We want to build a full-size humanoid robot for robotics labs and system integrators. They'll write their own software for it, teach it jobs and show it to their customers, so it has to look finished and be easy to get into. Think 1,650 mm tall, 55 kg, with 44 driven axes including two five-fingered hands. It should see depth, hear, talk and show a simple face. We expect to make 100 a year, each delivered with a display stand.

It has to walk at about 4 km/h on level indoor floors, balance on one leg for minutes, and crouch and get up again. Each hand must hold 3 kg, even with the arm straight out, and the robot should be able to bow and pick that up from a low table. It runs for an hour on its own battery, and everything on board stays under 60 V DC. Somebody standing behind it must be able to hit a stop that takes the torque off the joints but leaves the computer running. It only works in dry rooms.

On the stand it must stay upright with the power off, and not tip if a visitor pushes it at shoulder height with 150 N. Robot and stand together have to roll through an 800 mm doorway on a pallet truck. Off the stand, two people should be able to lift it, and a workshop hoist too. Our own shop mills, turns, grinds, prints plastics, cuts and bends sheet, welds and paints. Close by we have suppliers for castings, forgings, mouldings, extrusions, springs, gears, heat treatment and circuit boards.

# The design

**What the brief loads**

The 44 axes divide into 12 in the legs, 3 in the waist, 3 in the neck, 14 in the arms and 12 in the hands. Link masses below are estimates until a robot is weighed: an arm is 4 kg, the head 1.5 kg.

| Axis, worst case | Needs, N m | Drive gives, steady / peak |
|---|---|---|
| Hip roll, one leg: 55 × 9.81 × 0.10 m | 54 | 58 / 100 |
| Knee, 90° crouch: 55 × 9.81 × 0.25 m | 67 on two legs, 135 on one | 76 / 225 |
| Ankle pitch, weight at the toe: 55 × 9.81 × 0.15 m | 81 | 28 / 80 |
| Waist pitch, 70° bow with both hands loaded | about 70 | 39 / 82 |
| Shoulder, arm out: (3 × 0.555 + 4 × 0.27) × 9.81 | 27 | 27 / 38 |
| Elbow, forearm out with 3 kg | about 12 | 14 / 30 |
| Wrist, 3 kg at 85 mm, plus the hand | about 3 | 3.2 / 6 |
| Neck, head tilted 30° | about 1 | 3.2 / 6 |

Hip pitch takes the knee's drive. Hip yaw and the other waist axes take the waist pitch drive.

**Where the heavy drives go**

| Choice | Taken | Rejected | Why |
|---|---|---|---|
| Knee drive | top of the thigh, with a link | on the knee | Motor and reducer weigh 1.7 kg. At 365 mm from the hip they add 0.23 kg m² to the swinging leg; at 40 mm, 0.003 |
| Ankle | two drives below the knee, with rods | one drive on each axis | Together two 40 N m drives give 80 N m in pitch. A single pitch drive needs the 80 mm size, at the foot |
| Hip pitch and knee drive | 138 mm, 12:1 | 80 mm, 50:1 | The 80 mm reducer peaks at 110 N m; a crouch on one leg needs 135 |
| Waist, hip roll and yaw gearing | 50:1 planetary | size 17 strain wave | The strain wave gear peaks at 56 N m; the bow needs 70 |
| Standing without power | stand carries the pelvis | brake in every joint | 23 brakes lengthen every drive |

The hip roll drive lies behind the hip and the yaw drive stands upright in front of it. A curved bracket drops from there to the pitch drive. The pitch drive tilts the yaw drive's output bearing with up to 225 N m; that bearing holds 450 N m.

**One drive, six variants**

Twenty-three joints use one construction: a bonded frameless motor, a rotor on two ball bearings, a bought reducer with a crossed roller bearing, and a driver board under the cap. The rotor's hexagon slides into the reducer, so nothing is pressed through the bearings. A brass rod brings the output angle back through the hollow shaft to a second encoder, so each joint knows its position at power-up. Arm and ankle drives share caps and bearing plates, as do the hip roll and yaw drives.

Three 40 mm servos twist the forearms and neck, and six 32 mm servos tilt the wrists and head in pairs. Ten screw actuators bend fingers and thumbs; two small servos swing the thumbs.

**The knee link**

Crank and shank lever are both 45 mm, set as a parallelogram, so the ratio stays 1:1 from -5° to 110°. The effective lever falls to 22.5 mm at full bend: 225 / 0.0225 = 10 kN. The link is 10 × 13 mm and 325 mm between pins. It buckles at π² × 205,000 × 1,083 / 325² = 21 kN, twice that load. The upper 16 mm pin is one piece with the crank and hardened. Roller bearings carry the knee on both sides.

The ankle rods see 40 / 0.055 = 730 N at peak with the foot level, and about 40 / 0.034 = 1.2 kN at the end of travel. They run behind the shin to a crossbar on the foot. The outer thigh is relieved behind the knee to let the outer rod's upper end past when the toes point down.

**Materials and processes at 100 a year**

Most shapes are needed 100 or 200 times a year, too few for moulds or dies. Metal is cut from bar, plate and billet; covers are printed.

| Pieces | Material | Process, and what it asks |
|---|---|---|
| Drive housings, bearing plates, caps | 6061-T6 | turned, then milled; bearing and stator seats bored in one chucking |
| Rotor shafts | 7075-T6 in the 80 and 138 mm drives, C45 in the others | turned, hexagon milled |
| Pelvis, hip, waist, shoulder and elbow brackets, shanks, spine | 7075-T6 | milled; inside corners take a cutter's radius |
| Thigh halves | 6061-T6 | milled hollow from the split face |
| Knee cranks, links and axles; ankle cranks and crosses | 42CrMo4 | milled or turned; crank pins and axles hardened and ground |
| Push rods | stainless 303 | bright bar, threaded |
| Wrist and neck crosses | phosphor bronze | milled, reamed |
| Covers, palms, fingers | PA12 | powder printed; walls mostly 2 mm, no draft |
| Visor | tinted resin | printed, polished, clear coated |
| Foot plates; soles | 7075-T6; natural rubber | laser cut |
| Handles | 6061-T4 | bent tube |
| Stand | S355 plate, S235 pipe, box section and flanges | laser cut; sawn, turned and welded |

**A stand that passes the door**

The disc is 720 mm across, which leaves 40 mm each side in the doorway. The robot's feet stand on it. Flat on the floor, it would have to be lifted on to the truck, so three runners of steel box section, 100 mm high, are welded under it. They lie across the robot, 230 mm apart. The truck comes in from the side, with one runner between its forks and one outside each.

A fork bolts to the top of the pelvis plate and carries rests under both handles. The leads to the pelvis run down through it and move with the waist. With the pole 160 mm behind the disc's centre and arms 34 mm wide, they would have under 1 mm to spare and could chafe through. So the pole stands 170 mm back, the arms are 28 mm wide, and each lead has at least 4 mm. The fork's edges must be rounded there before painting, which isn't in the model yet; the leads' run is to be tested over the waist's whole travel. If the stand carried the whole robot and a visitor pushed it forwards with 150 N, the fork's two arms, each 28 × 8 mm, would bend at (55 × 9.81 × 106 + 150 × 374) / 597 mm³ = 190 MPa, against a yield of 355.

The stand weighs about 35 kg. The outer runners meet the floor up to 314 mm from the disc's centre. With 90 kg centred on the disc, tipping takes 90 × 9.81 × 0.314 / 1.46 = 190 N at the shoulder.

The disc is 6 mm thick and has to carry the pole between two runners. With the whole robot on the pole and a visitor pushing it forwards with 150 N, the middle runner pushes up with about 1,544 N, 80 mm from the pole's flange. Even a strip only as wide as the flange would see 1,544 × 80 / 480 mm³ = 257 MPa; the plate yields at 355.

**Power, stop and cables**

A 480 Wh pack, 46 V when full, feeds eight fused branches through a contactor. Above 49.6 V a chopper sends returned energy to a resistor. The stop button opens the contactor. The computer is fed ahead of it and stays on. Behind the waist, the leads to the pelvis would hang between the button and the hand, so it sits high on the back cover, beside the hoist fin.

On a branch the brake resistor would take 46² / 2.2 = 960 W. Its lead therefore has a three-pole MR30 plug, and the computer's a latching two-pole plug of 4.2 mm pitch; the smaller branches' XT30 sockets take neither.

Each branch runs from drive to drive with power and CAN in one sheath: 9 mm for the legs' main leads, 6 mm for hips and waist, 5 mm for the arms. Free loops at shoulders, waist, neck and hips take up the motion. The waist roll drive sits with its plug under its axis, so the lead from the torso sways instead of folding.

The depth camera with microphones, the face display with speaker, the computer and the inertial unit are bought.

**Building and opening it**

1. Build each drive on the bench.
2. Start from the pelvis plate and add the hip drives. Screw on the yaw bracket before the pitch drive hides its screws.
3. Join the knee linkage in the open on the inner thigh, then close that half on to two dowels, while the knee's other bearing enters the outer half.
4. Add waist, torso, arms and head. Plug in the harnesses while the power board is still open from behind. Then fit the battery, plug in the stop button, which is built into the back cover, and close the cover.
5. Fit the handles and bolt on the stand.

The computer's lid is held by magnets. Reaching the fuses means taking off the back cover and removing the battery.

**Check against the brief**

| Target | Verdict |
|---|---|
| 1,650 mm; 44 axes | met: 1,414 mm to the neck's cross + 242 of head - 6 of disc = 1,650 mm; axes as divided above |
| 55 kg | design mass; to be tested on the scales |
| 100 a year | not shown: the processes suit it, but machine hours and cost have to be worked out |
| 4 km/h | to be tested; with all the weight at the toe's edge the ankle needs 81 N m and peaks at 80, so the gait must keep the load further back, or the ankle drives must grow; its torques have to be worked out first |
| One leg for minutes | not shown: 54 of 58 N m leaves 7% on a design mass; heating to be worked out with the weighed mass, then tested |
| Crouch and rise | to be tested; on two legs, 110° of bend takes 55 × 9.81 × 0.288 / 2 = 78 N m, just over the steady 76 but far under the peak; how long it may stay that low has to be worked out |
| 3 kg with the arm out | to be tested; the shoulder has no steady margin, so its holding time must be worked out first, and so must the fingers' grip |
| Bow and pick up | to be tested, and in short moves only: 70 N m against 39 steady and 82 peak; the time allowed at 70 and the reach to the table are still to be calculated |
| One hour | 480 / 430 W = 1.1 h; to be tested |
| Under 60 V | met by the battery: 46 V. Not shown for returned energy: the chopper starts at 49.6 V and takes 60² / 2.2 = 1.6 kW at the limit; the drives' peak return with the contactor open has to be worked out |
| Stop, computer on | circuit met; the button is 1.35 m up on the back cover, over 150 mm above the leads' loop; reach from behind to be tested. Off the stand the robot falls when the torque goes, as it has no brakes; whether it must always hang from a hoist there is a question for the buyer |
| Sight, hearing, speech, face | met with bought units |
| Dry rooms | met; the robot isn't sealed against water |
| Finished look; easy to get into | look met with painted covers; access only in part, as the fuses lie behind the battery |
| Upright without power | missed above the waist: the stand holds the pelvis, but the waist has no brakes, so the torso can fold. A removable strut from the fork to the hoist fin must hold it; its way past the leads and the stop button has to be worked out. The back cover comes off only without the strut, so a hoist must hold the fin meanwhile |
| 150 N push | about 190 N on the runners, once the strut holds the torso upright; the centre of mass may lie up to 66 mm off the disc's centre and has to be located; to be tested |
| 800 mm door, pallet truck | met: 720 mm wide; forks 85 mm high and 540 mm across go in between runners 100 mm high, the outer two 560 mm apart |
| Two people, or a hoist | both to be tested; the handles bend at 270 N × 96 mm / 577 mm³ = 45 MPa |

These weak spots stay open:

- Ankle pitch and roll share crank stroke; at 25° of roll, pitch is limited to about -50° to +19°.
- Hip yaw meets a hanging hand at about -24°, and an arm raised sideways meets the chest at about 157°. The controller must keep clear of both.
- A blown fuse costs eight screws, four in the back cover and four in the battery. The battery has to come out anyway, as the power board is live at its dock until then. We must ask the buyer if that is easy enough; if not, the fuses must move out from behind the battery.

The model that follows doesn't have the torso's strut yet. We won't release it without one.

design.py (build123d, millimetres) builds the pieces and their assembly, and ends with product, the parts list, where each made piece names the folder of its shop programs. Its other words: bodies: what moves as one, the first standing still; joins: how the copies of a body hold; joints: a tree, each at 0 in the pose drawn; loops: pins that close a linkage; couples: gears, screws, belts and cables; cables: drawn only; order: each copy with the way it comes from, and how far; show: about six seconds of the product at work; yearly: how many are made in a year; spec: the ratings, loads, sizes and flows of such a product; drives: what moves each axis; tools: tool points with their payload; balances: it walks, flies, swims or balances. Part 1 of 5:

FILE: design.py
"""Full-size humanoid robot, 1,650 mm and 55 kg with 44 driven axes, on its display stand.

The robot faces -y and its left side is +x. Limb pieces are drawn for the left side, about their joint's centre.
"""

import math
from collections import defaultdict
from contextlib import contextmanager
from functools import cache
from typing import NamedTuple

from build123d import *


CUT, KEEP = Mode.SUBTRACT, Mode.INTERSECT
X, Y, Z = Vector(1, 0, 0), Vector(0, 1, 0), Vector(0, 0, 1)
HERE = Location()
FAR = 500  # a cut that goes through all

# ---- Skeleton
DISC_T = 6
ANKLE_HEIGHT, SHANK, THIGH = 66, 340, 365
ANKLE_Z = DISC_T + ANKLE_HEIGHT
KNEE_Z = ANKLE_Z + SHANK
HIP_Z = KNEE_Z + THIGH
LEG_X = 100
HIP_YAW_Z, HIP_ROLL_Z = 879, 915  # the yaw drive's flange; the roll axis
WAIST_YAW_Z, WAIST_PITCH_Z, WAIST_ROLL_Z = 975, 1037, 1127
SHOULDER_X, SHOULDER_Z, SHOULDER_TILT = 183, 1355, 25
ARM_X, ARM_TWIST_Z, ELBOW_Z, FOREARM_Z, WRIST_Z = 221, 1299, 1112, 1074, 885
NECK_YAW_Z, NECK_Z = 1391, 1414

# ---- Fits and screws; those that go into metal take medium thread lock
PRESS, SLIP, BOND = 0.02, 0.04, 0.06  # on the diameter
BEARING_FIT, NYLON_PRESS = 0.008, 0.05  # journals k5; pins in reamed nylon
SEAM = 0.3  # between covers
WALL = 2  # of printed covers
PITCH = {2: 0.4, 2.5: 0.45, 3: 0.5, 4: 0.7, 5: 0.8, 6: 1, 8: 1.25}
CLEARANCE = {2: 2.4, 2.5: 2.9, 3: 3.4, 4: 4.5, 5: 5.5, 6: 6.6}
STANDARD = {"Cap": "ISO4762", "Button": "ISO7380", "Countersunk": "ISO10642"}
HEAD = {  # diameter, height
    "Cap": {2: (3.8, 2), 2.5: (4.5, 2.5), 3: (5.5, 3), 4: (7, 4), 5: (8.5, 5), 6: (10, 6)},
    "Button": {3: (5.7, 1.65), 4: (7.6, 2.2), 5: (9.5, 2.75)},
    "Countersunk": {3: (6.72, 1.86), 4: (8.96, 2.48), 6: (13.44, 3.72)},
}


class Bolts(NamedTuple):
    """A set of like screws: they bear on seats, their heads point along way, and they pass grip before their thread takes."""

    d: float
    length: float
    grip: float
    seats: list
    way: Vector
    head: str = "Cap"


def polar(r, angle):
    return r * math.cos(math.radians(angle)), r * math.sin(math.radians(angle))


def both_sides(*half):
    """Corners or circles of the +x half, then their mirror images."""
    return (*half, *((-c[0], *c[1:]) for c in reversed(half) if c[0]))


def ring_of(count, pcd, z, start=0):
    return [(*polar(pcd / 2, start + 360 * k / count), z) for k in range(count)]


# ---- Joint drives. The output flange is z = 0 and the can lies along +z
NOSE, RING_GAP = 8, 1  # the output stands NOSE out of the case; the link's mounting ring ends RING_GAP short of it
WINDING, BEARING_W, BOARD_T, CAP_T = 2.5, 5, 1.6, 1.5
SOCKET_W, SOCKET_L, SOCKET_H = 5, 14, 5.5
SOCKET_PINS = ((0, 4.6, 2), (0, -0.4, 2), (-1, -4.8, 0.9), (1, -4.8, 0.9))  # x, y, hole: plus, minus, CAN high, CAN low
PLUG_W, PLUG_L, PLUG_H = 10, 16, 6  # the harness's low, moulded plug
# A leg drive's sockets lie flat in a bay of its cap and face the rim: width, height, length with the plug in
LEG_SOCKET, ANKLE_OUTLET, LEG_SOCKET_X, LEG_SOCKET_Y, LEG_BAY = (18, 8.4, 31), (14, 5.5, 24), 20, 19, 29
LEG_SOCKET_PINS = ((3, 5.5, 2.7), (3, -1.7, 2.7), (1.5, -7, 0.9), (4.5, -7, 0.9))
LEG_CABLE_D, BRANCH_CABLE_D, ARM_CABLE_D = 9, 6, 5
COMB_X, COMB_T = 52, 6
ENCODER_ROD_D, ENCODER_RODS, ENCODER_MAGNET_H, ENCODER_RING, ENCODER_GAP = 3, {"Short": 46, "Long": 60}, 2, (12, 7, 1.5), 1.3  # the gap is to the board
HEXAGONS, SHAFT_NOSE = {"688": 6, "6801": 9, "6803": 14}, 7.5  # the rotor shaft's nose: across its flats, and from its root to the stack
BEARINGS = {"688": (8, 10.6, 16, 5), "6801": (12, 14.9, 21, 5), "6803": (17, 19.9, 26, 5), "NJ202": (15, 21.4, 35, 11)}  # bore, inner ring, outside, width
KNEE_BEARING = "NJ202"  # rollers: each takes 5.8 kN at peak torque


class Drive(NamedTuple):
    name: str
    d: float  # of the can
    boss: float  # output flange
    pilot: float
    case: float  # length of the reducer's case
    stator: float
    gap: float  # diameter of the air gap
    stack: float
    bearing: str
    mount: tuple  # count, thread, circle
    out: tuple
    tie: tuple
    board: float
    ratio: int  # rotor turns for one of the output
    gearing: str
    rated: float  # N m
    peak: float
    speed: float  # degrees a second
    grams: tuple  # stator, magnet ring, reducer
    roller: float  # half the diagonal of the output bearing's rollers

    front = property(lambda s: NOSE + s.case)
    stack_from = property(lambda s: s.front + 5.5)
    stack_to = property(lambda s: s.stack_from + s.stack)
    back = property(lambda s: s.stack_to + 3.5)
    board_z = property(lambda s: s.stack_to + 9)
    length = property(lambda s: s.stack_to + 16.5)
    collar = property(lambda s: s.boss + 4)
    lead_x = property(lambda s: -(s.gap + s.stator) / 4 + 0.5)  # where the leads leave the winding
    lead_hole = property(lambda s: {SMALL_BOARD: 5.5, LARGE_BOARD: 9, LEG_BOARD: 7}[s.board])
    socket_x = property(lambda s: s.board / 2 - 5.5)
    tail = property(lambda s: {"Ankle": ARM, "Hip roll": HIP}.get(s.name, s))  # whose bearing plate and cap it takes
    reducer = property(lambda s: "Hip" if s.name == "Hip roll" else s.name)


SMALL_BOARD, LARGE_BOARD, LEG_BOARD, VOLTS = 38, 64, 122, 46
MOTOR_LEADS = {SMALL_BOARD: (-10, 6.6, 1.1), LARGE_BOARD: (-14.4, 10.2, 2)}  # x, pitch, hole
BRIDGE_AREA = {SMALL_BOARD: (-15, -4, 9), LARGE_BOARD: (-25, -5, 14)}  # from x, to x, half width
LEG_PHASES, LEG_LEAD_R, LEG_LEAD_HOLE, LEG_BRIDGE_R, LEG_SWITCH_H = (90, 180, 270), 54, 4.6, 37, 2.3  # each half bridge lies on a ray, inside its phase's lead
# Gears, steady load and repeated peak in N m: size 14, 14 and 36; size 17, 35 and 56; 80 mm planetary, 60 and 110, to 9,000 rpm.
# The 80 mm unit's bearing has 7 mm rollers and a static moment of 450 N m, twice the hip pitch drive's peak, which tilts it.
ARM = Drive("Arm", 52, 30, 10, 14, 38, 24, 12, "688", (6, 3, 44), (6, 3, 22), (3, 2.5, 45), SMALL_BOARD, -100, "high-torque short-cup strain wave reducer size 14, 100:1", 14, 30, 400, (62, 14, 170), 3)
SHOULDER = Drive("Shoulder", 62, 40, 12, 18, 48, 30, 14, "688", (6, 3, 54), (6, 4, 30), (3, 2.5, 55), SMALL_BOARD, -80, "high-torque short-cup strain wave reducer size 17, 80:1", 27, 38, 515, (115, 22, 310), 3)
ANKLE = Drive("Ankle", 52, 30, 10, 16, 38, 24, 20, "688", (6, 3, 44), (6, 3, 22), (3, 2.5, 45), SMALL_BOARD, 36, "two-stage planetary reducer 52 mm, 36:1", 14, 40, 1145, (98, 23, 190), 3)
HIP = Drive("Hip", 80, 52, 16, 26, 66, 42, 20, "6801", (6, 4, 70), (6, 5, 38), (3, 3, 73), LARGE_BOARD, 50, "two-stage planetary reducer 80 mm, 50:1", 39, 82, 975, (290, 45, 620), 5)
HIP_ROLL = HIP._replace(name="Hip roll", stack=30, rated=58, peak=100, speed=690, grams=(420, 68, 620))  # standing on one leg takes 54 N m
LEG = Drive("Leg", 138, 72, 20, 16, 124, 96, 20, "6803", (8, 5, 124), (6, 6, 56), (4, 3, 131), LEG_BOARD, 12, "planetary reducer 138 mm, 12:1", 76, 225, 2120, (640, 110, 950), 5)
DRIVES = (ARM, SHOULDER, ANKLE, HIP, HIP_ROLL, LEG)
LEG_CABLE_Z = LEG.board_z + BOARD_T + LEG_CABLE_D / 2 + 0.4


class Servo(NamedTuple):
    """A bought geared servo unit."""

    name: str
    d: float
    boss: float
    nose: float
    length: float
    mount: tuple
    out: tuple
    bought: str
    rated: float
    peak: float
    speed: float
    grams: float
    pilot: float = 0  # on the output; such a unit also has a collar on its case, and a crossed roller bearing

    collar = property(lambda s: s.boss + (3 if s.pilot else 1))


TWIST = Servo("Twist", 40, 22, 6, 40, (4, 2.5, 32), (4, 3, 15), "servo actuator 40 mm, 48 V, 10 N m peak, 50:1, crossed roller bearing for 40 N m, with absolute encoder and CAN driver", 4, 10, 1375, 170, 6)
TILT = Servo("Tilt", 32, 14, 5, 35, (4, 2, 23), (4, 2, 9), "servo actuator 32 mm, 48 V, 3 N m peak, 50:1, with absolute encoder and CAN driver", 1.6, 3, 1600, 105)


def mount_bolts(drive):
    """Through the link's ring into the case."""
    count, d, pcd = drive.mount
    if isinstance(drive, Servo):
        return Bolts(d, 6, 2, ring_of(count, pcd, drive.nose - 2, 45), -Z)
    grip = {3: 3.5, 4: 2.8, 5: 4}[d]
    return Bolts(d, 10 if d < 5 else 12, grip, ring_of(count, pcd, NOSE - grip, 180 / count), -Z, "Cap" if d < 5 else "Button")


def output_bolts(drive):
    """Through the driven link into the output flange."""
    count, d, pcd = drive.out
    length, grip = {2: (6, 2), 3: (8, 3), 4: (10, 4), 5: (12, 5), 6: (16, 7)}[d]
    return Bolts(d, length, grip, ring_of(count, pcd, -grip, 180 / count), -Z)


def tie_bolts(drive):
    """From the cap through bearing plate and housing into the reducer."""
    count, d, pcd = drive.tie
    grip = drive.length - drive.front - 6
    length = 5 * math.ceil((grip + 4) / 5)
    return Bolts(d, length, grip, ring_of(count, pcd, drive.front + grip, 180 / count), Z)


def board_bolts(drive):
    count, start = (4, 45) if drive is LEG else (2, 90)
    return Bolts(2, 6, BOARD_T, ring_of(count, drive.board - 6, drive.board_z + BOARD_T, start), Z)


# ---- Stand
DISC_D, POLE_Y, POLE_D, POLE_WALL = 720, 170, 48.3, 3.2
RUNNER_H, RUNNER_WALL, OUTER_RUNNER_Y = 100, 3, 300  # a pallet truck's forks pass between them, along x
FLANGE_D, FLANGE_T, FLANGE_SOCKET = 80, 12, 6
FORK_Z, FORK_T = 977, 8
FORK_PLAN = ((52, 215, 25), (126, 135, 30), (126, -34, 12), (98, -34, 12), (98, 118, 20), (62, 136, 10))  # clear of the leads to the pelvis
DISC_BOLTS = Bolts(6, 16, DISC_T, ring_of(4, 66, -DISC_T, 45), -Z, "Countersunk")  # about the flange
FORK_BOLTS = Bolts(6, 20, FORK_T, ring_of(4, 66, -FORK_T, 45), -Z)
HANGER_BOLTS = Bolts(6, 20, FORK_T, [(s * 108, 65, FORK_Z + FORK_T - HIP_ROLL_Z) for s in (1, -1)], Z)
REST_D, REST_H, REST_AT = 40, 10, (110, -20)
REST_BOLT = Bolts(6, 12, 4, [(0, 0, 4)], Z)

# ---- Pelvis, about the middle between the hip roll axes
ROLL_FACE_Y, PELVIS_BACK, ROLL_RING_D = 54, 75, 98
HANDLE_D, HANDLE_WALL, HANDLE_X, HANDLE_Z = 22, 2, 153, 91
HANDLE_BACK, HANDLE_STRAIGHT, HANDLE_R, HANDLE_TURN, HANDLE_TIP = 100, 68, 70, 75, 20
HANDLE_BOLTS = Bolts(5, 35, 27, [(s * HANDLE_X, 65, HANDLE_Z + 16) for s in (1, -1)], Z, "Button")
PELVIS_FRONT = ((42, -49, -18), (LEG_X, 0, ROLL_RING_D / 2), (156, 48, -12), (HANDLE_X + 10, 86, 6), (HANDLE_X + 12, 103, 4), (HANDLE_X - 12, 103, 4), (129, 70, -8), (88, 56, 6), (66, 64, -12))
PELVIS_BOLTS = Bolts(6, 20, 8, [(x, ROLL_FACE_Y + 9, z) for x in (-32, 32) for z in (2, 38)], Y)
WAIST_YAW_AT = Plane((0, 0, WAIST_YAW_Z - HIP_ROLL_Z), x_dir=Y, z_dir=-Z).location
PELVIS_SKIN = ((-63, 20, -30, 40, 3), (-58, 27, -44, 50, 3), (-42, 38, -56, 62, 3.4), (-10, 41, -62, 70, 3.6), (20, 46, -63, 70, 3.4), (42, 60, -64, 70, 2.8), (58, 70, -66, 70, 2.4), (66, 71, -66, 70, 2.3))
PELVIS_RIM_D = 129  # inside the cover's thick upper rim
PELVIS_COVER_BOLTS = Bolts(3, 12, 8, [(x, ROLL_FACE_Y + 9, -24) for x in (-14, 14)], Y)
RUMP_W, RUMP_Z, RUMP_Y = 56, (-28, 60), 118
RUMP_BOLTS = Bolts(3, 10, 4, [(x, PELVIS_BACK + 4, 24) for x in (-48, 48)], Y)
IMU_BOLTS = Bolts(3, 8, 3, [(x, ROLL_FACE_Y + 12, 14) for x in (-17, 17)], Y)
PANEL_HOLE, PANEL_PARTS = 12, {"Power switch": (36, -6), "Charging socket": (-36, -6)}  # x, z in the rump cover
HIP_CABLE_WAY = (60, 46, 10)  # x, z, diameter

# ---- Hip, about the pitch axis in the leg's middle plane
HIP_FACE_X, DRUM_R, YAW_RING_D = 24, 80, 84
YAW_CHEEK, YAW_CHEEK_SIDE = 47, ((-24, NOSE, 12), (22, 40, 12))  # half width; the cheeks rise from the ring to the saddle
HIP_BAY = Vector(0, 1, -1)  # the pitch drive's cables leave down and back
YAW_TOP = HIP_YAW_Z - HIP_Z
HIP_PITCH_AT = Plane((HIP_FACE_X, 0, 0), x_dir=HIP_BAY, z_dir=X).location
HIP_YAW_AT = Plane((0, 0, YAW_TOP), x_dir=Y, z_dir=Z).location
HIP_YAW_BOLTS = output_bolts(HIP)._replace(seats=[p for k, p in enumerate(output_bolts(HIP).seats) if k != 4])  # the sixth would lie in the bend
HIP_COVER_X, HIP_VENTS = 38, range(75, 126, 10)  # the rim; slots at the back
HIP_COVER_BOLTS = Bolts(3, 12, 8, [(HIP_COVER_X - 8, *polar(74.5, a)) for a in (20, 160)], -X)

# ---- Thigh, about the hip pitch axis. Rows: z, outer half's height, inner half's height, front, back, fullness
KNEE_DRIVE_DROP, KNEE_FACE_X, KNEE_R = 40, -13, 42
THIGH_ROWS = ((-340, 31, 30, -44, 40, 4), (-315, 31, 30, -47, 38, 3.6), (-270, 31, 30, -55, 41, 3.4), (-215, 34, 32, -64, 46, 3.2), (-165, 40, 36, -70, 50, 3),
              (-138, 45, 42, -73, 52, 3), (-124, 49, 54, -74, 54, 3.4), (-112, 53, 70, -75, 56, 4), (-88, 62, 80, -78, 65, 5), (-64, 46, 80, -80, 76, 6))
THIGH_OUTER_FLAT, THIGH_INNER_FLAT, KNEE_FLAT, KNEE_GAP = 20, 62, 27, 13
KNEE_RELIEF_R, KNEE_RELIEF_X, KNEE_CAP_STEP = 37, 12, 3  # behind the knee and under the cap's rim: room for the outer ankle rod's upper end when the toes point down
KNEE_RELIEF = ((13, -47, 11), (70, -47, 0), (50, 55, 11), (33, 35, 11), (0, 0, -KNEE_RELIEF_R))  # about the knee, for its whole range
KNEE_DRIVE_AT = Plane((KNEE_FACE_X, 0, -KNEE_DRIVE_DROP), x_dir=Y, z_dir=-X).location
KNEE_LEVER = polar(45, 130)  # the crank and the shank's lever make a parallelogram
KNEE_LINK_T, KNEE_LINK_W, KNEE_EYE_D = 10, 13, 28  # buckles at 21 kN, twice its peak load
KNEE_PIN_D, KNEE_PIN_L, KNEE_PIN_ROOT = 16, 12.5, 1
KEEPER_D, KEEPER_T, THRUST_T = 24, 4, 1.5  # the link's upper eye runs between a thrust washer and a keeper
KEEPER_BOLT = Bolts(4, 12, KEEPER_T, [(0, 0, KEEPER_T)], Z, "Countersunk")
THIGH_BOLTS = Bolts(4, 20, 12, [(-12, y, z) for y, z in ((-64, -112), (-61, -165), (-57, -212), (41, -150), (35, -225), (25, -305))], -X)
DOWEL_PLAY = (0.02, 0.2)  # in the inner half: the first dowel locates it, the second clocks it
THIGH_DOWELS = ((58, -84), (-4, -300))
THIGH_CHANNEL = ((16, -156, 17), (14, -280, 8))
THIGH_HOLLOW = ((-52.5, -55, 9), (-52.5, -205, 30), (-37, -300, 9), (-10, -300, 9), (-6, -55, 9))
THIGH_BULKHEAD = {1: -89, -1: -114}  # under it, stepped pockets on each side of a rib follow the skin at 5 mm or more
THIGH_POCKETS = {  # front, back, lower end, depth
    1: ((-32, -11, -262, 25), (-44, -10, -182, 28), (-50, -9, -132, 35), (-42, -10, -110, 44), (0, 40, -133, 30), (1, 28, -114, 44)),
    -1: ((-30, -11, -228, 25), (-42, -10, -165, 28), (-46, -9, -137, 35), (0, 34, -133, 35)),
}
KNEE_COVER_BOLTS = Bolts(3, 8, 2.5, [(-THIGH_INNER_FLAT - 2.5, polar(73.5, a)[0], polar(73.5, a)[1] - KNEE_DRIVE_DROP) for a in (45, 135, 225, 315)], -X)
CRANK_BOLTS = Bolts(6, 16, 6, ring_of(6, LEG.out[2], -6, 30), -Z, "Countersunk")

# ---- Shank, about the knee
ANKLE_DRIVE_Y, ANKLE_DRIVE_Z, SHANK_HEAD = -20, {1: -83, -1: -137}, 32  # the upper drive works the outer rod
ANKLE_LEVER, ANKLE_ROD_X, ANKLE_ROD_D = polar(55, 15), 26, 7
TONGUE = 12
TONGUE_SIDE = ((0, 0, 16), (*KNEE_LEVER, 15), (-41, 0, 8), (-43, -83, 6), (3, -83, 6), (17, -30, -8))
SHIN_ROWS = ((-358, 27, -24, 24, 5), (-322, 27, -24, 24, 4), (-306, 25, -22, 22, 3.2), (-290, 19, -20, 20, 2.8), (-270, 18, -21, 18, 2.8),
             (-200, 19, -34, 10, 2.8), (-184, 21, -39, 9, 3), (-172, 29, -47, 12, 4), (-164, 38, -55, 16, 5), (-150, 44, -60, 20, 6))
ANKLE_FORK, ANKLE_ARCH, ANKLE_PIN_D = 17, 30, 8
CALF_W, CALF_SIDE = 47, ((-57, -169, 22), (14, -169, 26), (14, -50.5, 32), (-57, -50.5, 30))
CALF_SEAM_BOLTS = Bolts(2, 6, 2 + SEAM, [(2 + SEAM / 2, -52.6, z) for z in (-88, -132)], X)  # they close the box's front
SHIN_HOLE = (4.5, -26, -190)  # diameter, y, z
CALF_BOLTS = {s: Bolts(3, 16, 11, [(s * (SHANK_HEAD + 11), -44, -110)], X * s) for s in (1, -1)}
ROD_END_BALL, ROD_END_W, ROD_END_REACH, ROD_THREAD = 12.7, 14, 27, 10
ANKLE_ROD_END = ROD_THREAD + 5  # leaves room for the lock nut

# ---- Foot, about the ankle
SOLE_T, FOOT_PLATE_T = 5, 6
FOOT_TOP = SOLE_T + FOOT_PLATE_T - ANKLE_HEIGHT
FOOT_PLAN = ((47, -150, 24), (48, -70, 200), (38, 85, 26))
FOOT_ROWS = ((-153, 49, 5), (-120, 50, 9), (-80, 49, 19), (-45, 47, 29), (0, 45, 29), (45, 42, 22), (88, 40, 7))  # y, half width, height of the instep
FOOT_BOLTS = Bolts(6, 16, FOOT_PLATE_T, [(0, y, FOOT_TOP - FOOT_PLATE_T) for y in (-30, 0, 30)], -Z, "Countersunk")
INSTEP_BOLTS = Bolts(3, 10, FOOT_PLATE_T, [(x, y, FOOT_TOP - FOOT_PLATE_T) for x, y in ((0, -95), (-24, 50), (24, 50))], -Z, "Countersunk")
CROSSBAR_D = 12


# ---- Waist, about the pitch axis
WAIST_FACE, WAIST_EAR, WAIST_BASE, WAIST_RISE = 42, 52, WAIST_YAW_Z - WAIST_PITCH_Z, WAIST_ROLL_Z - WAIST_PITCH_Z
WAIST_PITCH_AT = Plane((-WAIST_FACE, 0, 0), x_dir=Y, z_dir=X).location
WAIST_ROLL_AT = Plane((0, WAIST_FACE, WAIST_RISE), x_dir=-Z, z_dir=-Y).location  # its plug lies under the axis, so the lead from the torso crosses the axis and only sways
SILL_D, SILL_H = 132, 7
CHEEK_BOLTS = Bolts(3, 10, 3, [(WAIST_EAR + 3, y, -42) for y in (-24, 24)], X)

# ---- Torso, about the waist roll axis. Rows: z, half width, front, back, fullness
TORSO_SKIN = ((-65, 22, -53, 58, 6), (-55, 30, -57, 61, 6), (-20, 44, -66, 72, 5.5), (23, 60, -77, 92, 4.5), (60, 76, -83, 105, 3.6), (80, 86, -85, 107, 3.2),
              (94, 93, -86, 108, 3), (112, 92, -87, 108, 3), (135, 103, -87, 108, 2.7), (155, 124, -87, 107, 2.3), (172, 144, -87, 106, 2.05),
              (200, 143, -85, 102, 2.05), (232, 118, -72, 90, 2.2), (252, 96, -57, 74, 2.3), (266, 60, -46, 62, 2.6), (281, 47, -38, 50, 3))
WING = ((50, -50, 50, 228, 264, 2.2), (85, -50, 50, 240, 267, 2.2), (105, -42, 42, 253, 271, 2.2), (125, -30, 30, 264, 276, 2.2), (138, -12, 12, 270, 275, 2.2))  # x, y0, y1, z0, z1
LATTICE = ((40, 22, 14), (82, 86, 10), (78, 110, 40), (78, 206, 24), (52, 226, 20), (42, 256, 3))
VENTS = ((0, 37, 12), (18, 38, 13), (35, 41, 11), (9, 51, 7), (27, 53, 8), (45, 56, 11), (57, 72, 12), (68, 96, 8), (68, 114, 8), (68, 132, 8), (68, 150, 8), (68, 168, 8), (68, 186, 8))
TORSO_SEAM_Y, SHOULDER_MOUTH = 4, 66
SHOULDER_AT = Vector(SHOULDER_X, 0, SHOULDER_Z - WAIST_ROLL_Z)
SHOULDER_WAY = Vector(polar(1, SHOULDER_TILT)[0], 0, polar(1, SHOULDER_TILT)[1])
SHOULDER_REACH = 56  # from the pitch drive's flange to the roll axis
SHOULDER_PITCH_AT = Plane(SHOULDER_AT - SHOULDER_WAY * SHOULDER_REACH, x_dir=Y, z_dir=-SHOULDER_WAY).location
COMPUTER_Z, COMPUTER_W, COMPUTER_H, COMPUTER_FRONT = 146, 117, 112, -104
COMPUTER_PORT_Y, COMPUTER_PORTS = -57, {"supply": -36, "inertial unit": -18, "display": 0, "camera": 18, "Ethernet": 36}  # on its top, with room for plugs
LID_SIZE, LID_R = 137, 20
LID_MAGNET_X, LID_MAGNET_H = (-40, 40), 3  # the lid pulls off, to reach the grille's screws
BIB_W, BIB_SIDE = 38, ((-106, 217), (-60, 217), (-30, 262), (-30, 281), (-41, 281))
SPINE_BACK, CHEST_Y, CHEST_T = WAIST_FACE + 8, -46, 4
SPINE_FRONT = ((24, -30, 18), (48, 30, 40), (62, 62, 10), (62, 140, 20), (109, 168, 6), (92, 208, 6), (50, 216, 20), (22, 263, 4))
RIB_Y, SPINE_RIB = 30, ((39, 34, 3), (62, 34), (62, 186, 10), (50, 210, 6), (21, 210, 4), (21, 170), (39, 170))  # carries the arms' moment past the battery
CHEST_FRONT = ((33, 6, 6), (61, 66, 6), (61, 190, 8), (46, 213, 6))
POSTS = both_sides((55, 72), (42, 203))
POST_D = 10
POST_BOLTS = Bolts(4, 30, SPINE_BACK - RIB_Y, [(x, SPINE_BACK, z) for x, z in POSTS], Y)
CHEST_BOLTS = Bolts(4, 12, CHEST_T, [(x, CHEST_Y - CHEST_T, z) for x, z in POSTS], -Y, "Countersunk")
SHOULDER_MOUNT_BOLTS = Bolts(4, 16, 8, [(SPINE_BACK, y, z) for y in (-14, 14) for z in (42, 55)], X)  # in the pitch drive's frame
NECK_MOUNT_BOLTS = Bolts(4, 16, 8, [(x, SPINE_BACK, 255) for x in (-13, 13)], Y)
FIN_BOLTS = Bolts(5, 16, 8, [(0, WAIST_FACE, z) for z in (222, 238)], -Y)
FIN_T, FIN_SIDE = 10, ((SPINE_BACK, 214), (74, 214, 8), (122, 322, 12), (96, 336, 12), (SPINE_BACK, 280))
BATTERY_W, BATTERY_Y, BATTERY_Z = 48, (-8, 94), (60, 180)  # 22 cells 21700 lie across it in five rows (98 x 110), with the BMS beside them
DOCK_AT, DOCK_W, DOCK_D, DOCK_H, DOCK_DEPTH = (-18, 43), 26, 12, 20, 8  # the pack plugs into the power board as it slides home
DOCK_POLES = ((9, 0, 3.1), (-9, 0, 3.1))  # x, y, hole
BATTERY_BOLTS = Bolts(4, 12, 4, [(x, SPINE_BACK + 4, z) for x, z in both_sides((55, 95), (55, 150))], Y)
COMPUTER_BOLTS = Bolts(3, 8, CHEST_T, [(x, CHEST_Y, COMPUTER_Z + z) for x, z in both_sides((47.5, -40), (47.5, 40))], Y)
SWITCH_W, SWITCH_Z = 36, (46, 86)
SWITCH_BOLTS = Bolts(3, 8, CHEST_T, [(x, CHEST_Y, 54) for x in (-28, 28)], Y)
RESISTOR_Z = 32
RESISTOR_BOLTS = Bolts(3, 8, 3, [(x, CHEST_Y - CHEST_T - 3, RESISTOR_Z) for x in (-35, 35)], -Y)
POWER_W, POWER_SPAN, POWER_Z, SPACER_H = 96, (-73, 55), 132, 5
POWER_HOLES = both_sides((42, -67), (37, 8), (37, 50))
POWER_PLUGS = {  # seen from the parts' side, which faces back. The legs' plugs lie flat and face the edges; the contactor's leads end in ring lugs. The resistor's plug is an MR30, the computer's a latching two-pole one, so that neither fits a branch
    "to contactor": (3, 47), "from contactor": (-7, 29), "computer": (36, 36), "fan": (43, 20), "coil": (-43, 38), "stop button": (-43, 24), "resistor": (42, -37),
    "panel": (-34, 26), "gateway": (-6, -68), "signals": (12, -68), "left arm": (-26, -4), "right arm": (26, -4), "left leg": (-32, -20), "right leg": (32, -20),
    "neck": (-26, -40), "waist": (26, -40), "left hip": (-26, -56), "right hip": (26, -56),
}
POWER_BOLTS = Bolts(3, 10, SPACER_H + BOARD_T, [(x, CHEST_Y + SPACER_H + BOARD_T, POWER_Z + z) for x, z in POWER_HOLES], Y)
CONTACTOR_BOLTS = Bolts(3, 8, 3, [(x, RIB_Y - 3, 198) for x in (-26, 26)], -Y)
FAN_AT, FAN_SIZE = (0, 198), 30
BACK_WAY, BACK_SLIT = ((-19, 46, 8.5), (19, 46, 8.5)), 10  # the cables to the pelvis; they slip out of the cover through the slit
FAN_BOLTS = Bolts(3, 16, 10, [(x, SPINE_BACK + 10, FAN_AT[1] + x) for x in (-12, 12)], Y)
BREAST_BOLTS = Bolts(3, 8, 4, [(x, CHEST_Y - CHEST_T - 4, 14) for x in (-27, 27)], -Y)
LATTICE_BOLTS = Bolts(3, 8, 4, [(x, CHEST_Y - CHEST_T - 4, 208) for x in (-26, 26)], -Y)
BACK_BOLTS = Bolts(3, 10, 4, [(x, SPINE_BACK + 4, z) for x, z in both_sides((34, 40), (60, 205))], Y)
STOP_HOLE, STOP_AT, STOP_CUP = 16, (38, 99, 230), (34, 68, 3)  # the stop button's cup in the back cover: diameter, inner end, thickness of its face


# ---- Shoulder, about the roll axis
SHOULDER_FACE, YOKE_FRONT = -SHOULDER.length / 2, -43
TWIST_AT = Plane((ARM_X - SHOULDER_X, 0, ARM_TWIST_Z - SHOULDER_Z), x_dir=Y, z_dir=-Z).location
YOKE_OUTLINE = ((0, 0, 35), (-8, -48, -12), (4, -60, 0), (72, -60, 0), (24, -34, 47))
YOKE_ROWS = ((-56, 8, 68, -30, 30, 2), (-49, 6, 68, -32, 30, 2), (-40, -12, 68, -39, 30, 2.3), (-28, -56, 67, -44, 31, 3), (-5, -70, 64, -46, 32, 3.6), (38, -70, 56, -46, 32, 3.6))
YOKE_HOLES = range(90, 211, 30)  # a row round its foot
SHOULDER_PANEL, ELBOW_PANEL, FOREARM_PANEL = (48, 18), (32, 10), (28, 40)  # width, distance between the round ends
PANEL_T = 1

# ---- Upper arm, in the twist drive's frame
UPPER_ARM_D, COLLAR_D, STEM_D, ELBOW_REACH, ELBOW_FACE = 61, 56, 30, 34, 22
UPPER_ARM_L = ARM_TWIST_Z - ELBOW_Z - ELBOW_REACH
COLLAR_BOLTS = [Bolts(3, 10, 2.6, [(*polar(COLLAR_D / 2 + 2.6, a), 4.5)], Vector(polar(1, a)), "Countersunk") for a in (0, 120, 240)]
STEM_BOLTS = Bolts(4, 10, 3.5, ring_of(4, 21, UPPER_ARM_L + 3.5, 45), Z)
ARM_WAY, ARM_WAY_Z, ARM_WAY_X = ((-5, 0, 7), (5, 0, 7)), 65, (24, 30)  # at the back, over the twist drive's plug, which passes it

# ---- Forearm, about the wrist
FOREARM_L, FOREARM_HALF = FOREARM_Z - WRIST_Z, 15
FOREARM_SKIN = ((17, -30, 25, -30, 30, 4.5), (25, -32, 31, -35, 35, 5), (60, -32, 32, -36, 36, 5), (126, -31, 33, -36, 36, 5), (158, -31, 31, -34, 34, 4))
FOREARM_STEP, FOREARM_NECK = ((-34, 156), (36, 134)), 29.5  # the box ends in a slanting step under a round neck
FOREARM_FRAME = ((-26, -8), (-19, -8), (-19, 24, 12), (19, 56, 10), (19, 124, 10), (25.5, 136, 6), (25.5, FOREARM_L - 1), (-25.5, FOREARM_L - 1), (-25.5, 60), (-26, 40))
FOREARM_BOLTS = {way: Bolts(3, 10, 4, [(-20, way * (FOREARM_HALF + 4), z) for z in (50, 131)], Y * way) for way in (1, -1)}
FOREARM_PANEL_AT = (8, 79)
WRIST_SERVOS = {1: 112, -1: 74}  # heights of the servos that face back and front
CRANK_R, CRANK_T, STUD_H, LINK_REACH = 16, 4, 7, 14
CROSS_HALF, LUG_HALF, WRIST_EAR, HAND_TOP = 6, 13, -19, -31
WRIST_AXLE_D, WRIST_SEAT_D, WRIST_JOURNAL, CROSS_PIN_D = 8, 7, 8.1, 4
PUSH_ROD_D, PUSH_ROD_END, STUD_THREAD, STUD_NECK, STUD_BALL = 4, 9, 4, 3.2, 8
HAND_BOLTS = Bolts(4, 10, 5, [(x, 0, HAND_TOP + 5) for x in (-7, 9)], Z, "Countersunk")

# ---- Hand, about the wrist
PALM_SKIN = ((-125, -4, 24, -41, 41, 5), (-112, -9, 28, -42, 42, 4.5), (-80, -12, 30, -42, 42, 4), (-52, -12, 28, -40, 40, 4), (-40, -13, 24, -33, 33, 3), (HAND_TOP, -14, 19, -21, 21, 2.6))
KNUCKLE_HOLE, LINK_HOLE = 3 - NYLON_PRESS, 2 - NYLON_PRESS
KNUCKLE, FINGER_Y, FINGER_W, KNUCKLE_R, PHALANX = (10, -120), (-28.5, -9.5, 9.5, 28.5), 15, 10, 42
FINGERS = ("index", "middle", "ring", "little")
FINGER_SWING, PUSH_PIN = 80, (6, 5)
LINK_ANCHOR, LINK_PIN = polar(7, 130), polar(6, 50)  # from the knuckle; from the middle joint
LONG_TIP, SHORT_TIP, THUMB_TIP = (-15, -40), (-12, -31), (-5, -30)
PUSHER_W, PUSHER_Z, PUSHER_PIVOT, PUSHER_SWAY = 11, (14, 66), 63, 1.6  # each actuator swings on a pin through its tail, so its rod only pushes and pulls
PALM_SPLIT = KNUCKLE[0] + PUSH_PIN[0] + PUSHER_W / 2
PALM_BOLTS = Bolts(2, 6, 2, [(PALM_SPLIT + 2, y, z) for y, z in ((0, -42), (-19, -99), (19, -99))], X)
HAND_BOARD, HAND_BOARD_X, HAND_BOARD_Z, HAND_PLUG_PITCH = (46, 24, 1), 27.5, -81, 7.3  # in the hand's back, with its parts toward the palm
THUMB_AXIS, THUMB_HEADING, THUMB_KNUCKLE, THUMB_SERVO_Z = (-2, -28), -103, (27, -108), -47
THUMB_LUG, THUMB_PIVOT_Z = (-96, -88), -78  # the thumb's main bearing: a lug on a pin in line with the servo's shaft
HORN_BOLTS = Bolts(2, 6, 3, [(x, 0, 7) for x in (0, 11)], Z)  # from the thumb servo's face


# ---- Neck and head, about the neck's cross. Rows: z, half width, front, back, fullness
NECK_BASE_Z, NECK_EAR, NECK_LEVER, NECK_TAIL = NECK_YAW_Z - NECK_Z, 13, 24, 11
HEAD_SKIN = ((35, 20, -78, -32, 2.6), (41, 35, -86, -10, 2.6), (55, 48, -92, 18, 2.7), (75, 57, -96, 50, 2.8), (105, 64, -104, 64, 2.8), (150, 67, -113, 84, 2.8),
             (185, 63, -114, 80, 2.8), (212, 57, -103, 60, 2.8), (231, 46, -81, 34, 2.7), (239, 32, -61, 12, 2.6), (242, 14, -40, -8, 2.4))
JAW_SKIN = ((28, 18, -80, -26, 2.6), (35, 36, -89, -4, 2.6), (52, 54, -96, 24, 2.7), (75, 68, -99, 54, 2.8), (105, 75, -105, 66, 2.6), (150, 79, -114, 84, 2.4), (170, 78, -115, 84, 2.4), (194, 63, -113, 76, 2.8))
JAW_SIDE = ((-120, 10), (-48, 10), (-48, 40, 20), (-30, 85, 60), (-34, 176, 10), (-66, 196, 12), (-76, 170, 30), (-70, 70, 60), (-80, 42, 10), (-120, 42))
VISOR_SEAM_Y, VISOR_TOP, NAPE_TOP = -24, 229, 140
SKULL_VENT = ((-12, 157, 4), (36, 157, 4))  # behind each temple
CAMERA_Z, CAMERA_W, CAMERA_H, CAMERA_Y, CAMERA_PLUG_X = 173, 41, 9, (-97, -72), 32
NECK_SERVOS, NECK_SERVO_Y = {1: 130, -1: 92}, 6
CARRIER_SIDE = ((-LUG_HALF, -8), (LUG_HALF, -8), (LUG_HALF, 58, 12), (26, 74, 12), (26, 172, 4), (-14, 172, 4), (-14, 70), (-LUG_HALF, 58))
FACE_BOLTS = Bolts(3, 10, 4, [(x, -18, 160) for x in (-8, 8)], -Y)
SKULL_BOLTS = Bolts(3, 10, 4, [(x, 30, 160) for x in (-8, 8)], Y)
VISOR_BOLTS = Bolts(3, 8, 4, [(x, CAMERA_Y[1] + 4, 152) for x in (-36, 36)], Y)
CAMERA_BOLTS = Bolts(3, 8, 4, [(x, CAMERA_Y[1] + 4, CAMERA_Z) for x in (-22.5, 22.5)], Y)
DISPLAY_W, DISPLAY_Z, DISPLAY_Y = 33, (92, 142), -84


# ======== Sketches and features


def face_of(edges):
    face = Face(Wire(edges))
    return face if face.normal_at().Z > 0 else -face


def outline(*corners):
    """A polygon of corners (x, y) or (x, y, radius)."""
    points, turns = [Vector(c[0], c[1]) for c in corners], []
    for k, (p, corner) in enumerate(zip(points, corners)):
        if len(corner) == 2:
            turns.append((p,))
            continue
        a, b = (points[k - 1] - p).normalized(), (points[(k + 1) % len(points)] - p).normalized()
        half, r = math.acos(a.dot(b)) / 2, corner[2]
        turns.append((p + a * (r / math.tan(half)), p + (a + b).normalized() * (r / math.sin(half) - r), p + b * (r / math.tan(half))))
    return joined(turns)


def belt(*wheels):
    """The outline of a belt laid anticlockwise round circles (x, y, radius); a negative one lies outside it."""
    normals, turns = [], []
    for a, b in zip(wheels, wheels[1:] + wheels[:1]):
        normals.append(math.degrees(math.atan2(b[1] - a[1], b[0] - a[0]) - math.acos((a[2] - b[2]) / math.dist(a[:2], b[:2]))))
    for k, (x, y, r) in enumerate(wheels):
        wrap = (normals[k] - normals[k - 1]) % 360 - (360 if r < 0 else 0)
        turns.append(tuple(Vector(x, y) + Vector(polar(r, normals[k - 1] + wrap * f)) for f in ((0, 0.5, 1) if r else (0,))))
    return joined(turns)


def joined(turns):
    """Corners (one point) and arcs (three), with straight lines between them."""
    edges = []
    for turn, following in zip(turns, turns[1:] + turns[:1]):
        if len(turn) == 3:
            edges.append(Edge.make_three_point_arc(*turn))
        if (following[0] - turn[-1]).length > 1e-6:
            edges.append(Edge.make_line(turn[-1], following[0]))
    return face_of(edges)


def disc(d, x=0, y=0):
    return Face(Wire.make_circle(d / 2, Plane((x, y, 0))))


def panel(x0, x1, y0, y1, r=0):
    return outline(*((*c, r) if r else c for c in ((x0, y0), (x1, y0), (x1, y1), (x0, y1))))


def hexagon(across):
    return outline(*(polar(across / math.sqrt(3), 60 * k) for k in range(6)))


def along_x(sketch, x0, x1):
    """A side view (y, z) and its depth, for extrude."""
    return Plane.YZ.offset(min(x0, x1)) * sketch, abs(x1 - x0)


def along_y(sketch, y0, y1):
    """A front view (x, z) and its depth."""
    return Plane.XZ.offset(-max(y0, y1)) * sketch, abs(y1 - y0)


def along_z(sketch, z0, z1):
    """A plan (x, y) and its height."""
    return Plane.XY.offset(min(z0, z1)) * sketch, abs(z1 - z0)


def half_section(*corners):
    """Corners (radius, z), to revolve about Z."""
    return Plane.XZ * outline(*corners)


def frame(origin, z_dir, x_dir=None):
    return Plane(origin, x_dir=x_dir, z_dir=z_dir).location


def rounds(d, starts, way, length, mode=CUT, at=HERE):
    """Holes (or bosses) from each start along way."""
    with Locations(*(at * frame(p, way) for p in starts)):
        Cylinder(d / 2, length, align=(Align.CENTER, Align.CENTER, Align.MIN), mode=mode)


def under(bolts, depth):
    return [Vector(p) - bolts.way * depth for p in bolts.seats]


def clear_holes(bolts, sink=0, at=HERE):
    """Clearance holes, counterbored from sink above the seat."""
    head_d, head_h = HEAD[bolts.head][bolts.d]
    rounds(CLEARANCE[bolts.d], bolts.seats, -bolts.way, bolts.grip, at=at)
    if bolts.head == "Countersunk":
        with Locations(*(at * frame(p, -bolts.way) for p in bolts.seats)):
            Cone(head_d / 2, bolts.d / 2, head_h, align=(Align.CENTER, Align.CENTER, Align.MIN), mode=CUT)
    if sink:
        rounds(math.ceil(2 * head_d + 1) / 2, bolts.seats, bolts.way, sink, at=at)


def tapped_holes(bolts, through=0, at=HERE):
    """Threads, through a wall or blind with the tap drill's run-out."""
    pitch, mouths = PITCH[bolts.d], under(bolts, bolts.grip)
    depth = through or bolts.length - bolts.grip + 2 * pitch
    rounds(bolts.d, mouths, -bolts.way, depth, at=at)
    if not through:
        rounds(bolts.d - pitch, mouths, -bolts.way, depth + 2 * pitch, at=at)


def insert_holes(bolts, at=HERE, play=0):
    rounds(bolts.d + 1 + play, under(bolts, bolts.grip), -bolts.way, bolts.length - bolts.grip + 1, at=at)


def lead_in(d, mouth, way, size=0.5):
    """A chamfer at the mouth of a bore that runs along way."""
    with Locations(frame(mouth, way)):
        Cone(d / 2 + size, d / 2, size, align=(Align.CENTER, Align.CENTER, Align.MIN), mode=CUT)


def drive_seat(drive, at=HERE, room=FAR):
    """In a link's ring: the pilot bore, the room for the can, and the screw holes."""
    nose = drive.nose if isinstance(drive, Servo) else NOSE
    rounds(drive.collar, [(0, 0, 0)], Z, nose, at=at)
    if room:
        rounds(drive.d + 1, [(0, 0, nose)], Z, room, at=at)
    clear_holes(mount_bolts(drive), nose - mount_bolts(drive).grip, at)


def flange_seat(drive, sink, at=HERE):
    """In a driven link: the bore for the output's pilot, and the screw holes."""
    bolts = output_bolts(drive)
    if drive.pilot:
        rounds(drive.pilot, [(0, 0, 0)], -Z, bolts.grip + sink, at=at)
    clear_holes(bolts, sink, at)


def oval(z, x0, x1, y0, y1, n, start):
    """A section at height z. n: 2 an ellipse, 3 full, 6 nearly square."""
    ways = [polar(1, start + 11.25 * (k + 0.5)) for k in range(32)]
    unit = [(c / (size := (abs(c) ** n + abs(s) ** n) ** (1 / n)), s / size) for c, s in ways]
    points = [Vector((x0 + x1 + c * (x1 - x0)) / 2, (y0 + y1 + s * (y1 - y0)) / 2, z) for c, s in unit]
    return Face(Wire([Edge.make_spline(points, periodic=True, parameters=list(range(33)))]))


def sections(rows, wall=0, ends=(0, 0), count=24, at=HERE, start=90):
    """Sections to loft, at even steps on curves through rows (z, x0, x1, y0, y1, n). With wall, those of the room inside; ends moves its two ends."""
    near = [(rows[max(k - 1, 0)], rows[min(k + 1, len(rows) - 1)]) for k in range(len(rows))]
    inward = lambda a, b, i: wall * min(math.hypot(1, (b[i] - a[i]) / (b[0] - a[0])), 3) * (1 if i % 2 else -1)
    rows = [[r[0], *(r[i] + inward(a, b, i) for i in range(1, 5)), r[5]] for r, (a, b) in zip(rows, near)]
    rows[0][0] += ends[0]
    rows[-1][0] += ends[1]
    steps = [math.hypot(b[0] - a[0], max(abs(v - u) for u, v in zip(a[1:5], b[1:5]))) for a, b in zip(rows, rows[1:])]
    rates = [[(v - u) / h for u, v in zip(a, b)] for a, b, h in zip(rows, rows[1:], steps)]
    slopes = [rates[0], *([2 * p * q / (p + q) if p * q > 0 else 0 for p, q in zip(a, b)] for a, b in zip(rates, rates[1:])), rates[-1]]
    out = []
    for i in range(count):
        s, k = i * sum(steps) / (count - 1), 0
        while k < len(steps) - 1 and s > steps[k]:
            s, k = s - steps[k], k + 1
        t, h = s / steps[k], steps[k]
        blend = lambda a, b, p, q: (1 - t) ** 2 * ((1 + 2 * t) * a + t * h * p) + t * t * ((3 - 2 * t) * b + (t - 1) * h * q)
        out.append(at * oval(*map(blend, rows[k], rows[k + 1], slopes[k], slopes[k + 1]), start))
    return out


def centred(*rows):
    """Rows (z, half width, y0, y1, n) of a body that is the same on both sides."""
    return [(z, -w, w, y0, y1, n) for z, w, y0, y1, n in rows]


def mirrored(piece):
    with BuildPart() as other:
        mirror(piece, Plane.YZ)
    return other.part


def tube(d, bore, z0, z1, edge=0):
    """A plain turned piece, with its outer edges chamfered."""
    with BuildPart() as piece:
        extrude(*along_z(disc(d), z0, z1))
        if edge:
            chamfer(piece.edges().filter_by(GeomType.CIRCLE), edge)
        if bore:
            rounds(bore, [(0, 0, z0)], Z, z1 - z0)
    return piece.part


def turned(*corners):
    with BuildPart() as piece:
        revolve(half_section(*corners), Axis.Z)
    return piece.part


# ======== Standard parts


def make_screw(head, d, length):
    head_d, head_h = HEAD[head][d]
    r, big, tip = d / 2, head_d / 2, 0.12 * d
    top = {
        "Cap": [(r, 0), (big, 0), (big, 0.9 * head_h), (big - 0.08 * d, head_h), (0, head_h)],
        "Button": [(r, 0), (big, 0), (big, 0.15 * head_h), (0.91 * big, 0.4 * head_h), (0.45 * big, head_h), (0, head_h)],
        "Countersunk": [(r, -head_h), (big, 0), (0, 0)],
    }[head]
    with BuildPart() as screw:
        revolve(half_section((0, -length), (r - tip, -length), (r, tip - length), *top), Axis.Z)
        with BuildSketch(Plane.XY.offset(top[-1][1])):
            RegularPolygon(d * (0.4 if head == "Cap" else 0.31), 6, major_radius=False)
        extrude(amount=-0.55 * head_h, mode=CUT)
    return screw.part


def make_dowel(d, length):
    return tube(d, 0, 0, length, min(0.1 * d, 0.5))


def make_hardened_dowel(d, length):
    return tube(d + 0.012, 0, 0, length, 0.5)  # m6


def make_lock_nut():
    with BuildPart() as nut:
        with BuildSketch():
            RegularPolygon(4, 6, major_radius=False)
            Circle(2.5, mode=Mode.SUBTRACT)
        extrude(amount=2.5)
    return nut.part


def threaded_rod(d, body, length, reach):
    """A push rod with a thread and its relief at each end."""
    r, core = d / 2, (d - 1.5 * PITCH[d]) / 2
    end = [(0, 0), (r - 0.5, 0), (r, 0.5), (r, reach - 2), (core, reach - 2), (core, reach), (body / 2, reach)]
    return turned(*end, *((x, length - z) for x, z in reversed(end)))


def make_insert(d):
    return tube(d + 1, d, -4, 0)


def make_inner_ring(size):
    bore, ring, outside, width = BEARINGS[size]
    return tube(ring, bore, 0, width)


def make_outer_ring(size):
    bore, ring, outside, width = BEARINGS[size]
    return tube(outside, ring + 0.1, 0, width, 0.3)


def flanged_bush(bore, length, play=SLIP):
    """ISO 3547 flanged plain bearing; the flange lies under z = 0."""
    r = (bore + play) / 2
    return turned((r, -1), (bore / 2 + 3, -1), (bore / 2 + 3, 0), (bore / 2 + 1, 0), (bore / 2 + 1, length - 0.3), (bore / 2 + 0.7, length), (r, length))


# ======== Joint drives


def drive_housing(drive):
    """Holds the stator and the front rotor bearing; its spigot centres the reducer."""
    r, bore, seat, front = drive.d / 2, drive.stator / 2, BEARINGS[drive.bearing][2] / 2, drive.front
    with BuildPart() as housing:
        revolve(half_section(
            (seat - 1.5, front - 1.5), (bore - 0.5, front - 1.5), (bore - SLIP / 2, front - 1), (bore - SLIP / 2, front), (r - 0.5, front), (r, front + 0.5),
            (r, drive.back), (bore + 0.5, drive.back), (bore, drive.back - 0.5), (bore, drive.stack_from), (bore - 1, drive.stack_from),
            (bore - 1, front + 2), (seat + 2.5, front + 2), (seat + 2.5, front + 4.5), (seat + 0.3, front + 4.5), (seat, front + 4.2),
            (seat, front - 0.5), (seat - 1.5, front - 0.5)), Axis.Z)
        ties = tie_bolts(drive)
        rounds(CLEARANCE[ties.d], under(ties, ties.grip), Z, FAR)
    return housing.part

def drive_shaft(drive):
    """Carries the magnet ring between two bearings. Its hexagon slides into the reducer's input, and the output's encoder rod runs through its bore."""
    bore, ring = BEARINGS[drive.bearing][:2]
    journal, shoulder, drum, across = (bore + BEARING_FIT) / 2, ring / 2 - 0.3, (drive.gap - 6 - BOND) / 2, HEXAGONS[drive.bearing] - BOND
    a, b, tip, nose = drive.stack_from, drive.stack_to, drive.front - 9, round(0.56 * across, 1)
    end, spigot = drive.board_z - ENCODER_GAP, (ENCODER_RING[1] - BOND) / 2
    seat = end - ENCODER_RING[2]
    with BuildPart() as shaft:
        revolve(half_section(
            (0, tip), (nose - 0.6, tip), (nose, tip + 0.8), (nose, a - SHAFT_NOSE), (journal - 0.3, a - SHAFT_NOSE), (journal, a - 7), (journal, a - 1), (shoulder, a - 1),
            (shoulder, a), (drum - 0.4, a), (drum, a + 0.4), (drum, b - 0.4), (drum - 0.4, b), (shoulder, b), (shoulder, b + 1), (journal, b + 1),
            (journal, seat - 0.3), (journal - 0.1, seat), (spigot, seat), (spigot, end), (0, end)), Axis.Z)
        extrude(*along_z(disc(bore) - hexagon(across), tip, a - SHAFT_NOSE), mode=CUT)
        rounds(ENCODER_ROD_D + (0.6 if drive.board == SMALL_BOARD else 2.5), [(0, 0, tip)], Z, FAR)
        if drive is LEG:
            rounds(25, ring_of(6, 56, a), Z, drive.stack)
    return shaft.part


def drive_bearing_plate(drive):
    """Holds the rear rotor bearing, with 0.1 of end float, and the driver board on its posts."""
    r, spigot, seat, b = drive.d / 2, (drive.stator - SLIP) / 2, BEARINGS[drive.bearing][2] / 2, drive.stack_to
    back, posts = drive.back, board_bolts(drive)
    with BuildPart() as plate:
        revolve(half_section(
            (seat, b + 1.3), (seat + 0.3, b + 1), (seat + 2.5, b + 1), (seat + 2.5, back - 0.8), (spigot - 0.3, back - 0.8), (spigot, back - 0.5), (spigot, back),
            (r, back), (r, back + 2), (seat + 1.5, back + 2), (seat + 1.5, b + 7), (seat - 1.5, b + 7), (seat - 1.5, b + 6.1), (seat, b + 6.1)), Axis.Z)
        rounds(4.5, under(posts, BOARD_T), -Z, drive.board_z - back - 1, Mode.ADD)
        tapped_holes(posts, through=drive.board_z - back + 0.8)
        rounds(drive.lead_hole, [(*polar(LEG_LEAD_R, a), b) for a in LEG_PHASES] if drive is LEG else [(drive.lead_x, 0, b)], Z, FAR)
        ties = tie_bolts(drive)
        rounds(CLEARANCE[ties.d], under(ties, ties.grip), Z, FAR)
    return plate.part


def drive_cap(drive):
    """Covers the driver board; the leads leave through the window over the socket."""
    r, room, rim, top = drive.d / 2, drive.stator / 2 + 0.5, drive.back + 2, drive.length
    ties = tie_bolts(drive)
    with BuildPart() as cap:
        revolve(half_section((room, rim), (r, rim), (r, top - 3), (r - 3, top), (0, top), (0, top - CAP_T), (room, top - CAP_T)), Axis.Z)
        for x, y, z in ties.seats:
            extrude(*along_z(belt((x, y, ties.d + 0.1), (2 * x, 2 * y, ties.d + 0.1)), z, top), mode=CUT)
        clear_holes(ties)
        start, half = (LEG_SOCKET_X - 2, LEG_BAY) if drive is LEG else (drive.socket_x - PLUG_W / 2 - 0.5, SOCKET_L / 2 + 1.5)
        extrude(*along_z(panel(start, FAR, -half, half, 2.6), drive.board_z + BOARD_T, top), mode=CUT)
    return cap.part


def drive_stator(drive):
    r, bore, a, b = (drive.stator - BOND) / 2, drive.gap / 2 + 0.25, drive.stack_from, drive.stack_to
    return turned((bore, a), (bore + 0.5, a), (bore + 0.5, a - WINDING, 1), (r - 1.5, a - WINDING, 1), (r - 1.5, a), (r, a),
                  (r, b), (r - 1.5, b), (r - 1.5, b + WINDING - 0.5, 1), (bore + 0.5, b + WINDING - 0.5, 1), (bore + 0.5, b), (bore, b))


def drive_rotor(drive):
    return tube(drive.gap - 0.5, drive.gap - 6, drive.stack_from, drive.stack_to)


def roller_race(r, z, roller):
    return (r, z), (r + roller, z + roller), (r, z + 2 * roller)


def reducer_case(drive):
    """The ring gear with the outer race of the crossed roller bearing."""
    r, race, collar, front = drive.d / 2, drive.boss / 2 + 0.05, (drive.collar - SLIP) / 2, drive.front
    with BuildPart() as case:
        revolve(half_section(
            (race, NOSE - 3), (collar - 0.5, NOSE - 3), (collar, NOSE - 2.5), (collar, NOSE), (r - 0.5, NOSE), (r, NOSE + 0.5), (r, front - 0.5), (r - 0.5, front),
            (drive.stator / 2, front), (drive.stator / 2, front - 1.8), (race, front - 1.8), *reversed(roller_race(race, NOSE + 1, drive.roller))), Axis.Z)
        for bolts in (mount_bolts(drive), tie_bolts(drive)):
            tapped_holes(bolts)
    return case.part


def reducer_output(drive):
    """The output flange with the inner race, and the flexspline or planet carrier."""
    r, pilot, front = drive.boss / 2, (drive.pilot - SLIP) / 2, drive.front
    with BuildPart() as output:
        revolve(half_section(
            (0, -2), (pilot - 0.5, -2), (pilot, -1.5), (pilot, 0), (r, 0), *roller_race(r, NOSE + 1, drive.roller),
            (r, front - 2), (r - 1, front - 2), (r - 1, front - 10), (0, front - 10)), Axis.Z)
        tapped_holes(output_bolts(drive))
        rounds(ENCODER_ROD_D + BOND, [(0, 0, -2)], Z, FAR)
    return output.part


def reducer_input(drive):
    """The wave generator, or the sun gear with its planets."""
    with BuildPart() as hub:
        extrude(*along_z(disc(drive.boss - 2.1) - hexagon(HEXAGONS[drive.bearing]), drive.front - 9, drive.front - 2))
    return hub.part


def driver_board(drive):
    with BuildPart() as board:
        extrude(disc(drive.board), BOARD_T)
        rounds(2.2, [(x, y, 0) for x, y, z in board_bolts(drive).seats], Z, BOARD_T)
        for x, y, hole in SOCKET_PINS:
            rounds(hole, [(drive.socket_x + x, y, 0)], Z, BOARD_T)
        x, pitch, hole = MOTOR_LEADS[drive.board]
        rounds(hole, [(x, pitch * (0.5 - k), 0) for k in range(3)], Z, BOARD_T)
    return board.part


def make_small_driver_board():
    return driver_board(ARM)


def make_large_driver_board():
    return driver_board(HIP)


def leg_socket_pins():
    """Of the incoming socket, the outgoing one, and the fused outlet to the ankles."""
    sockets = [[(LEG_SOCKET_X + x, side * LEG_SOCKET_Y + y, hole) for x, y, hole in LEG_SOCKET_PINS] for side in (1, -1)]
    return *sockets, [(LEG_SOCKET_X + 3 + x, y, hole) for x, y, hole in SOCKET_PINS]


def make_leg_driver_board():
    with BuildPart() as board:
        extrude(disc(LEG.board), BOARD_T)
        rounds(2.2, [(x, y, 0) for x, y, z in board_bolts(LEG).seats], Z, BOARD_T)
        rounds(LEG_LEAD_HOLE, [(*polar(LEG_LEAD_R, a), 0) for a in LEG_PHASES], Z, BOARD_T)
        for x, y, hole in sum(leg_socket_pins(), []):
            rounds(hole, [(x, y, 0)], Z, BOARD_T)
    return board.part


def thermal_pad(drive):
    """Leads the heat of the bridge's switches into the cap; drawn squeezed."""
    x0, x1, half = BRIDGE_AREA[drive.board]
    with BuildPart() as pad:
        extrude(panel(x0, x1, -half, half, 1), drive.length - CAP_T - drive.board_z - BOARD_T)
    return pad.part


def make_small_thermal_pad():
    return thermal_pad(ARM)


def make_large_thermal_pad():
    return thermal_pad(HIP)


def make_leg_thermal_pad():
    """Sticks in the cap and presses on a half bridge's four switches; drawn squeezed."""
    with BuildPart() as pad:
        extrude(*along_z(panel(-10, 10, -14, 14, 1), LEG.board_z + BOARD_T + LEG_SWITCH_H, LEG.length - CAP_T))
    return pad.part


def make_encoder_magnet():
    return tube(ENCODER_ROD_D, 0, 0, ENCODER_MAGNET_H)


def make_encoder_ring():
    d, bore, height = ENCODER_RING
    return tube(d, bore, -height, 0)


def make_short_encoder_rod():
    """Brings the output's angle back through the rotor to the driver board"""
    return tube(ENCODER_ROD_D, 0, -ENCODER_RODS["Short"], 0)


def make_long_encoder_rod():
    return tube(ENCODER_ROD_D, 0, -ENCODER_RODS["Long"], 0)


def keyed_outline(less=0):
    w, l = SOCKET_W / 2 - less, SOCKET_L / 2 - less
    return outline((-w, -l), (w, -l), (w, l - 1.5), (w - 1.5, l), (-w, l))


def make_drive_socket():
    with BuildPart() as socket:
        extrude(keyed_outline(), SOCKET_H)
        extrude(*along_z(keyed_outline(0.7), 1.5, SOCKET_H), mode=CUT)
    return socket.part


def make_drive_plug():
    """Moulded on to the limb's harness, over the crimps of the cable that comes and the one that goes on."""
    with BuildPart() as body:
        extrude(*along_z(keyed_outline(0.7), 1.5, SOCKET_H))
        extrude(*along_z(panel(-PLUG_W / 2, PLUG_W / 2, -PLUG_L / 2, PLUG_L / 2, 2.5), SOCKET_H, SOCKET_H + PLUG_H))
    return body.part


def flat_socket(width, height, length):
    """A right-angle socket with its plug in it, as one piece"""
    w = width / 2
    with BuildPart() as socket:
        extrude(*along_x(outline((-w, 0), (w, 0), (w, height), (2 - w, height), (-w, height - 2)), 0, length))
        extrude(*along_y(panel(length / 2, length / 2 + 1, height - 1, height), -w, w), mode=CUT)
    return socket.part


def make_leg_drive_socket():
    return flat_socket(*LEG_SOCKET)


def make_ankle_outlet():
    return flat_socket(*ANKLE_OUTLET)
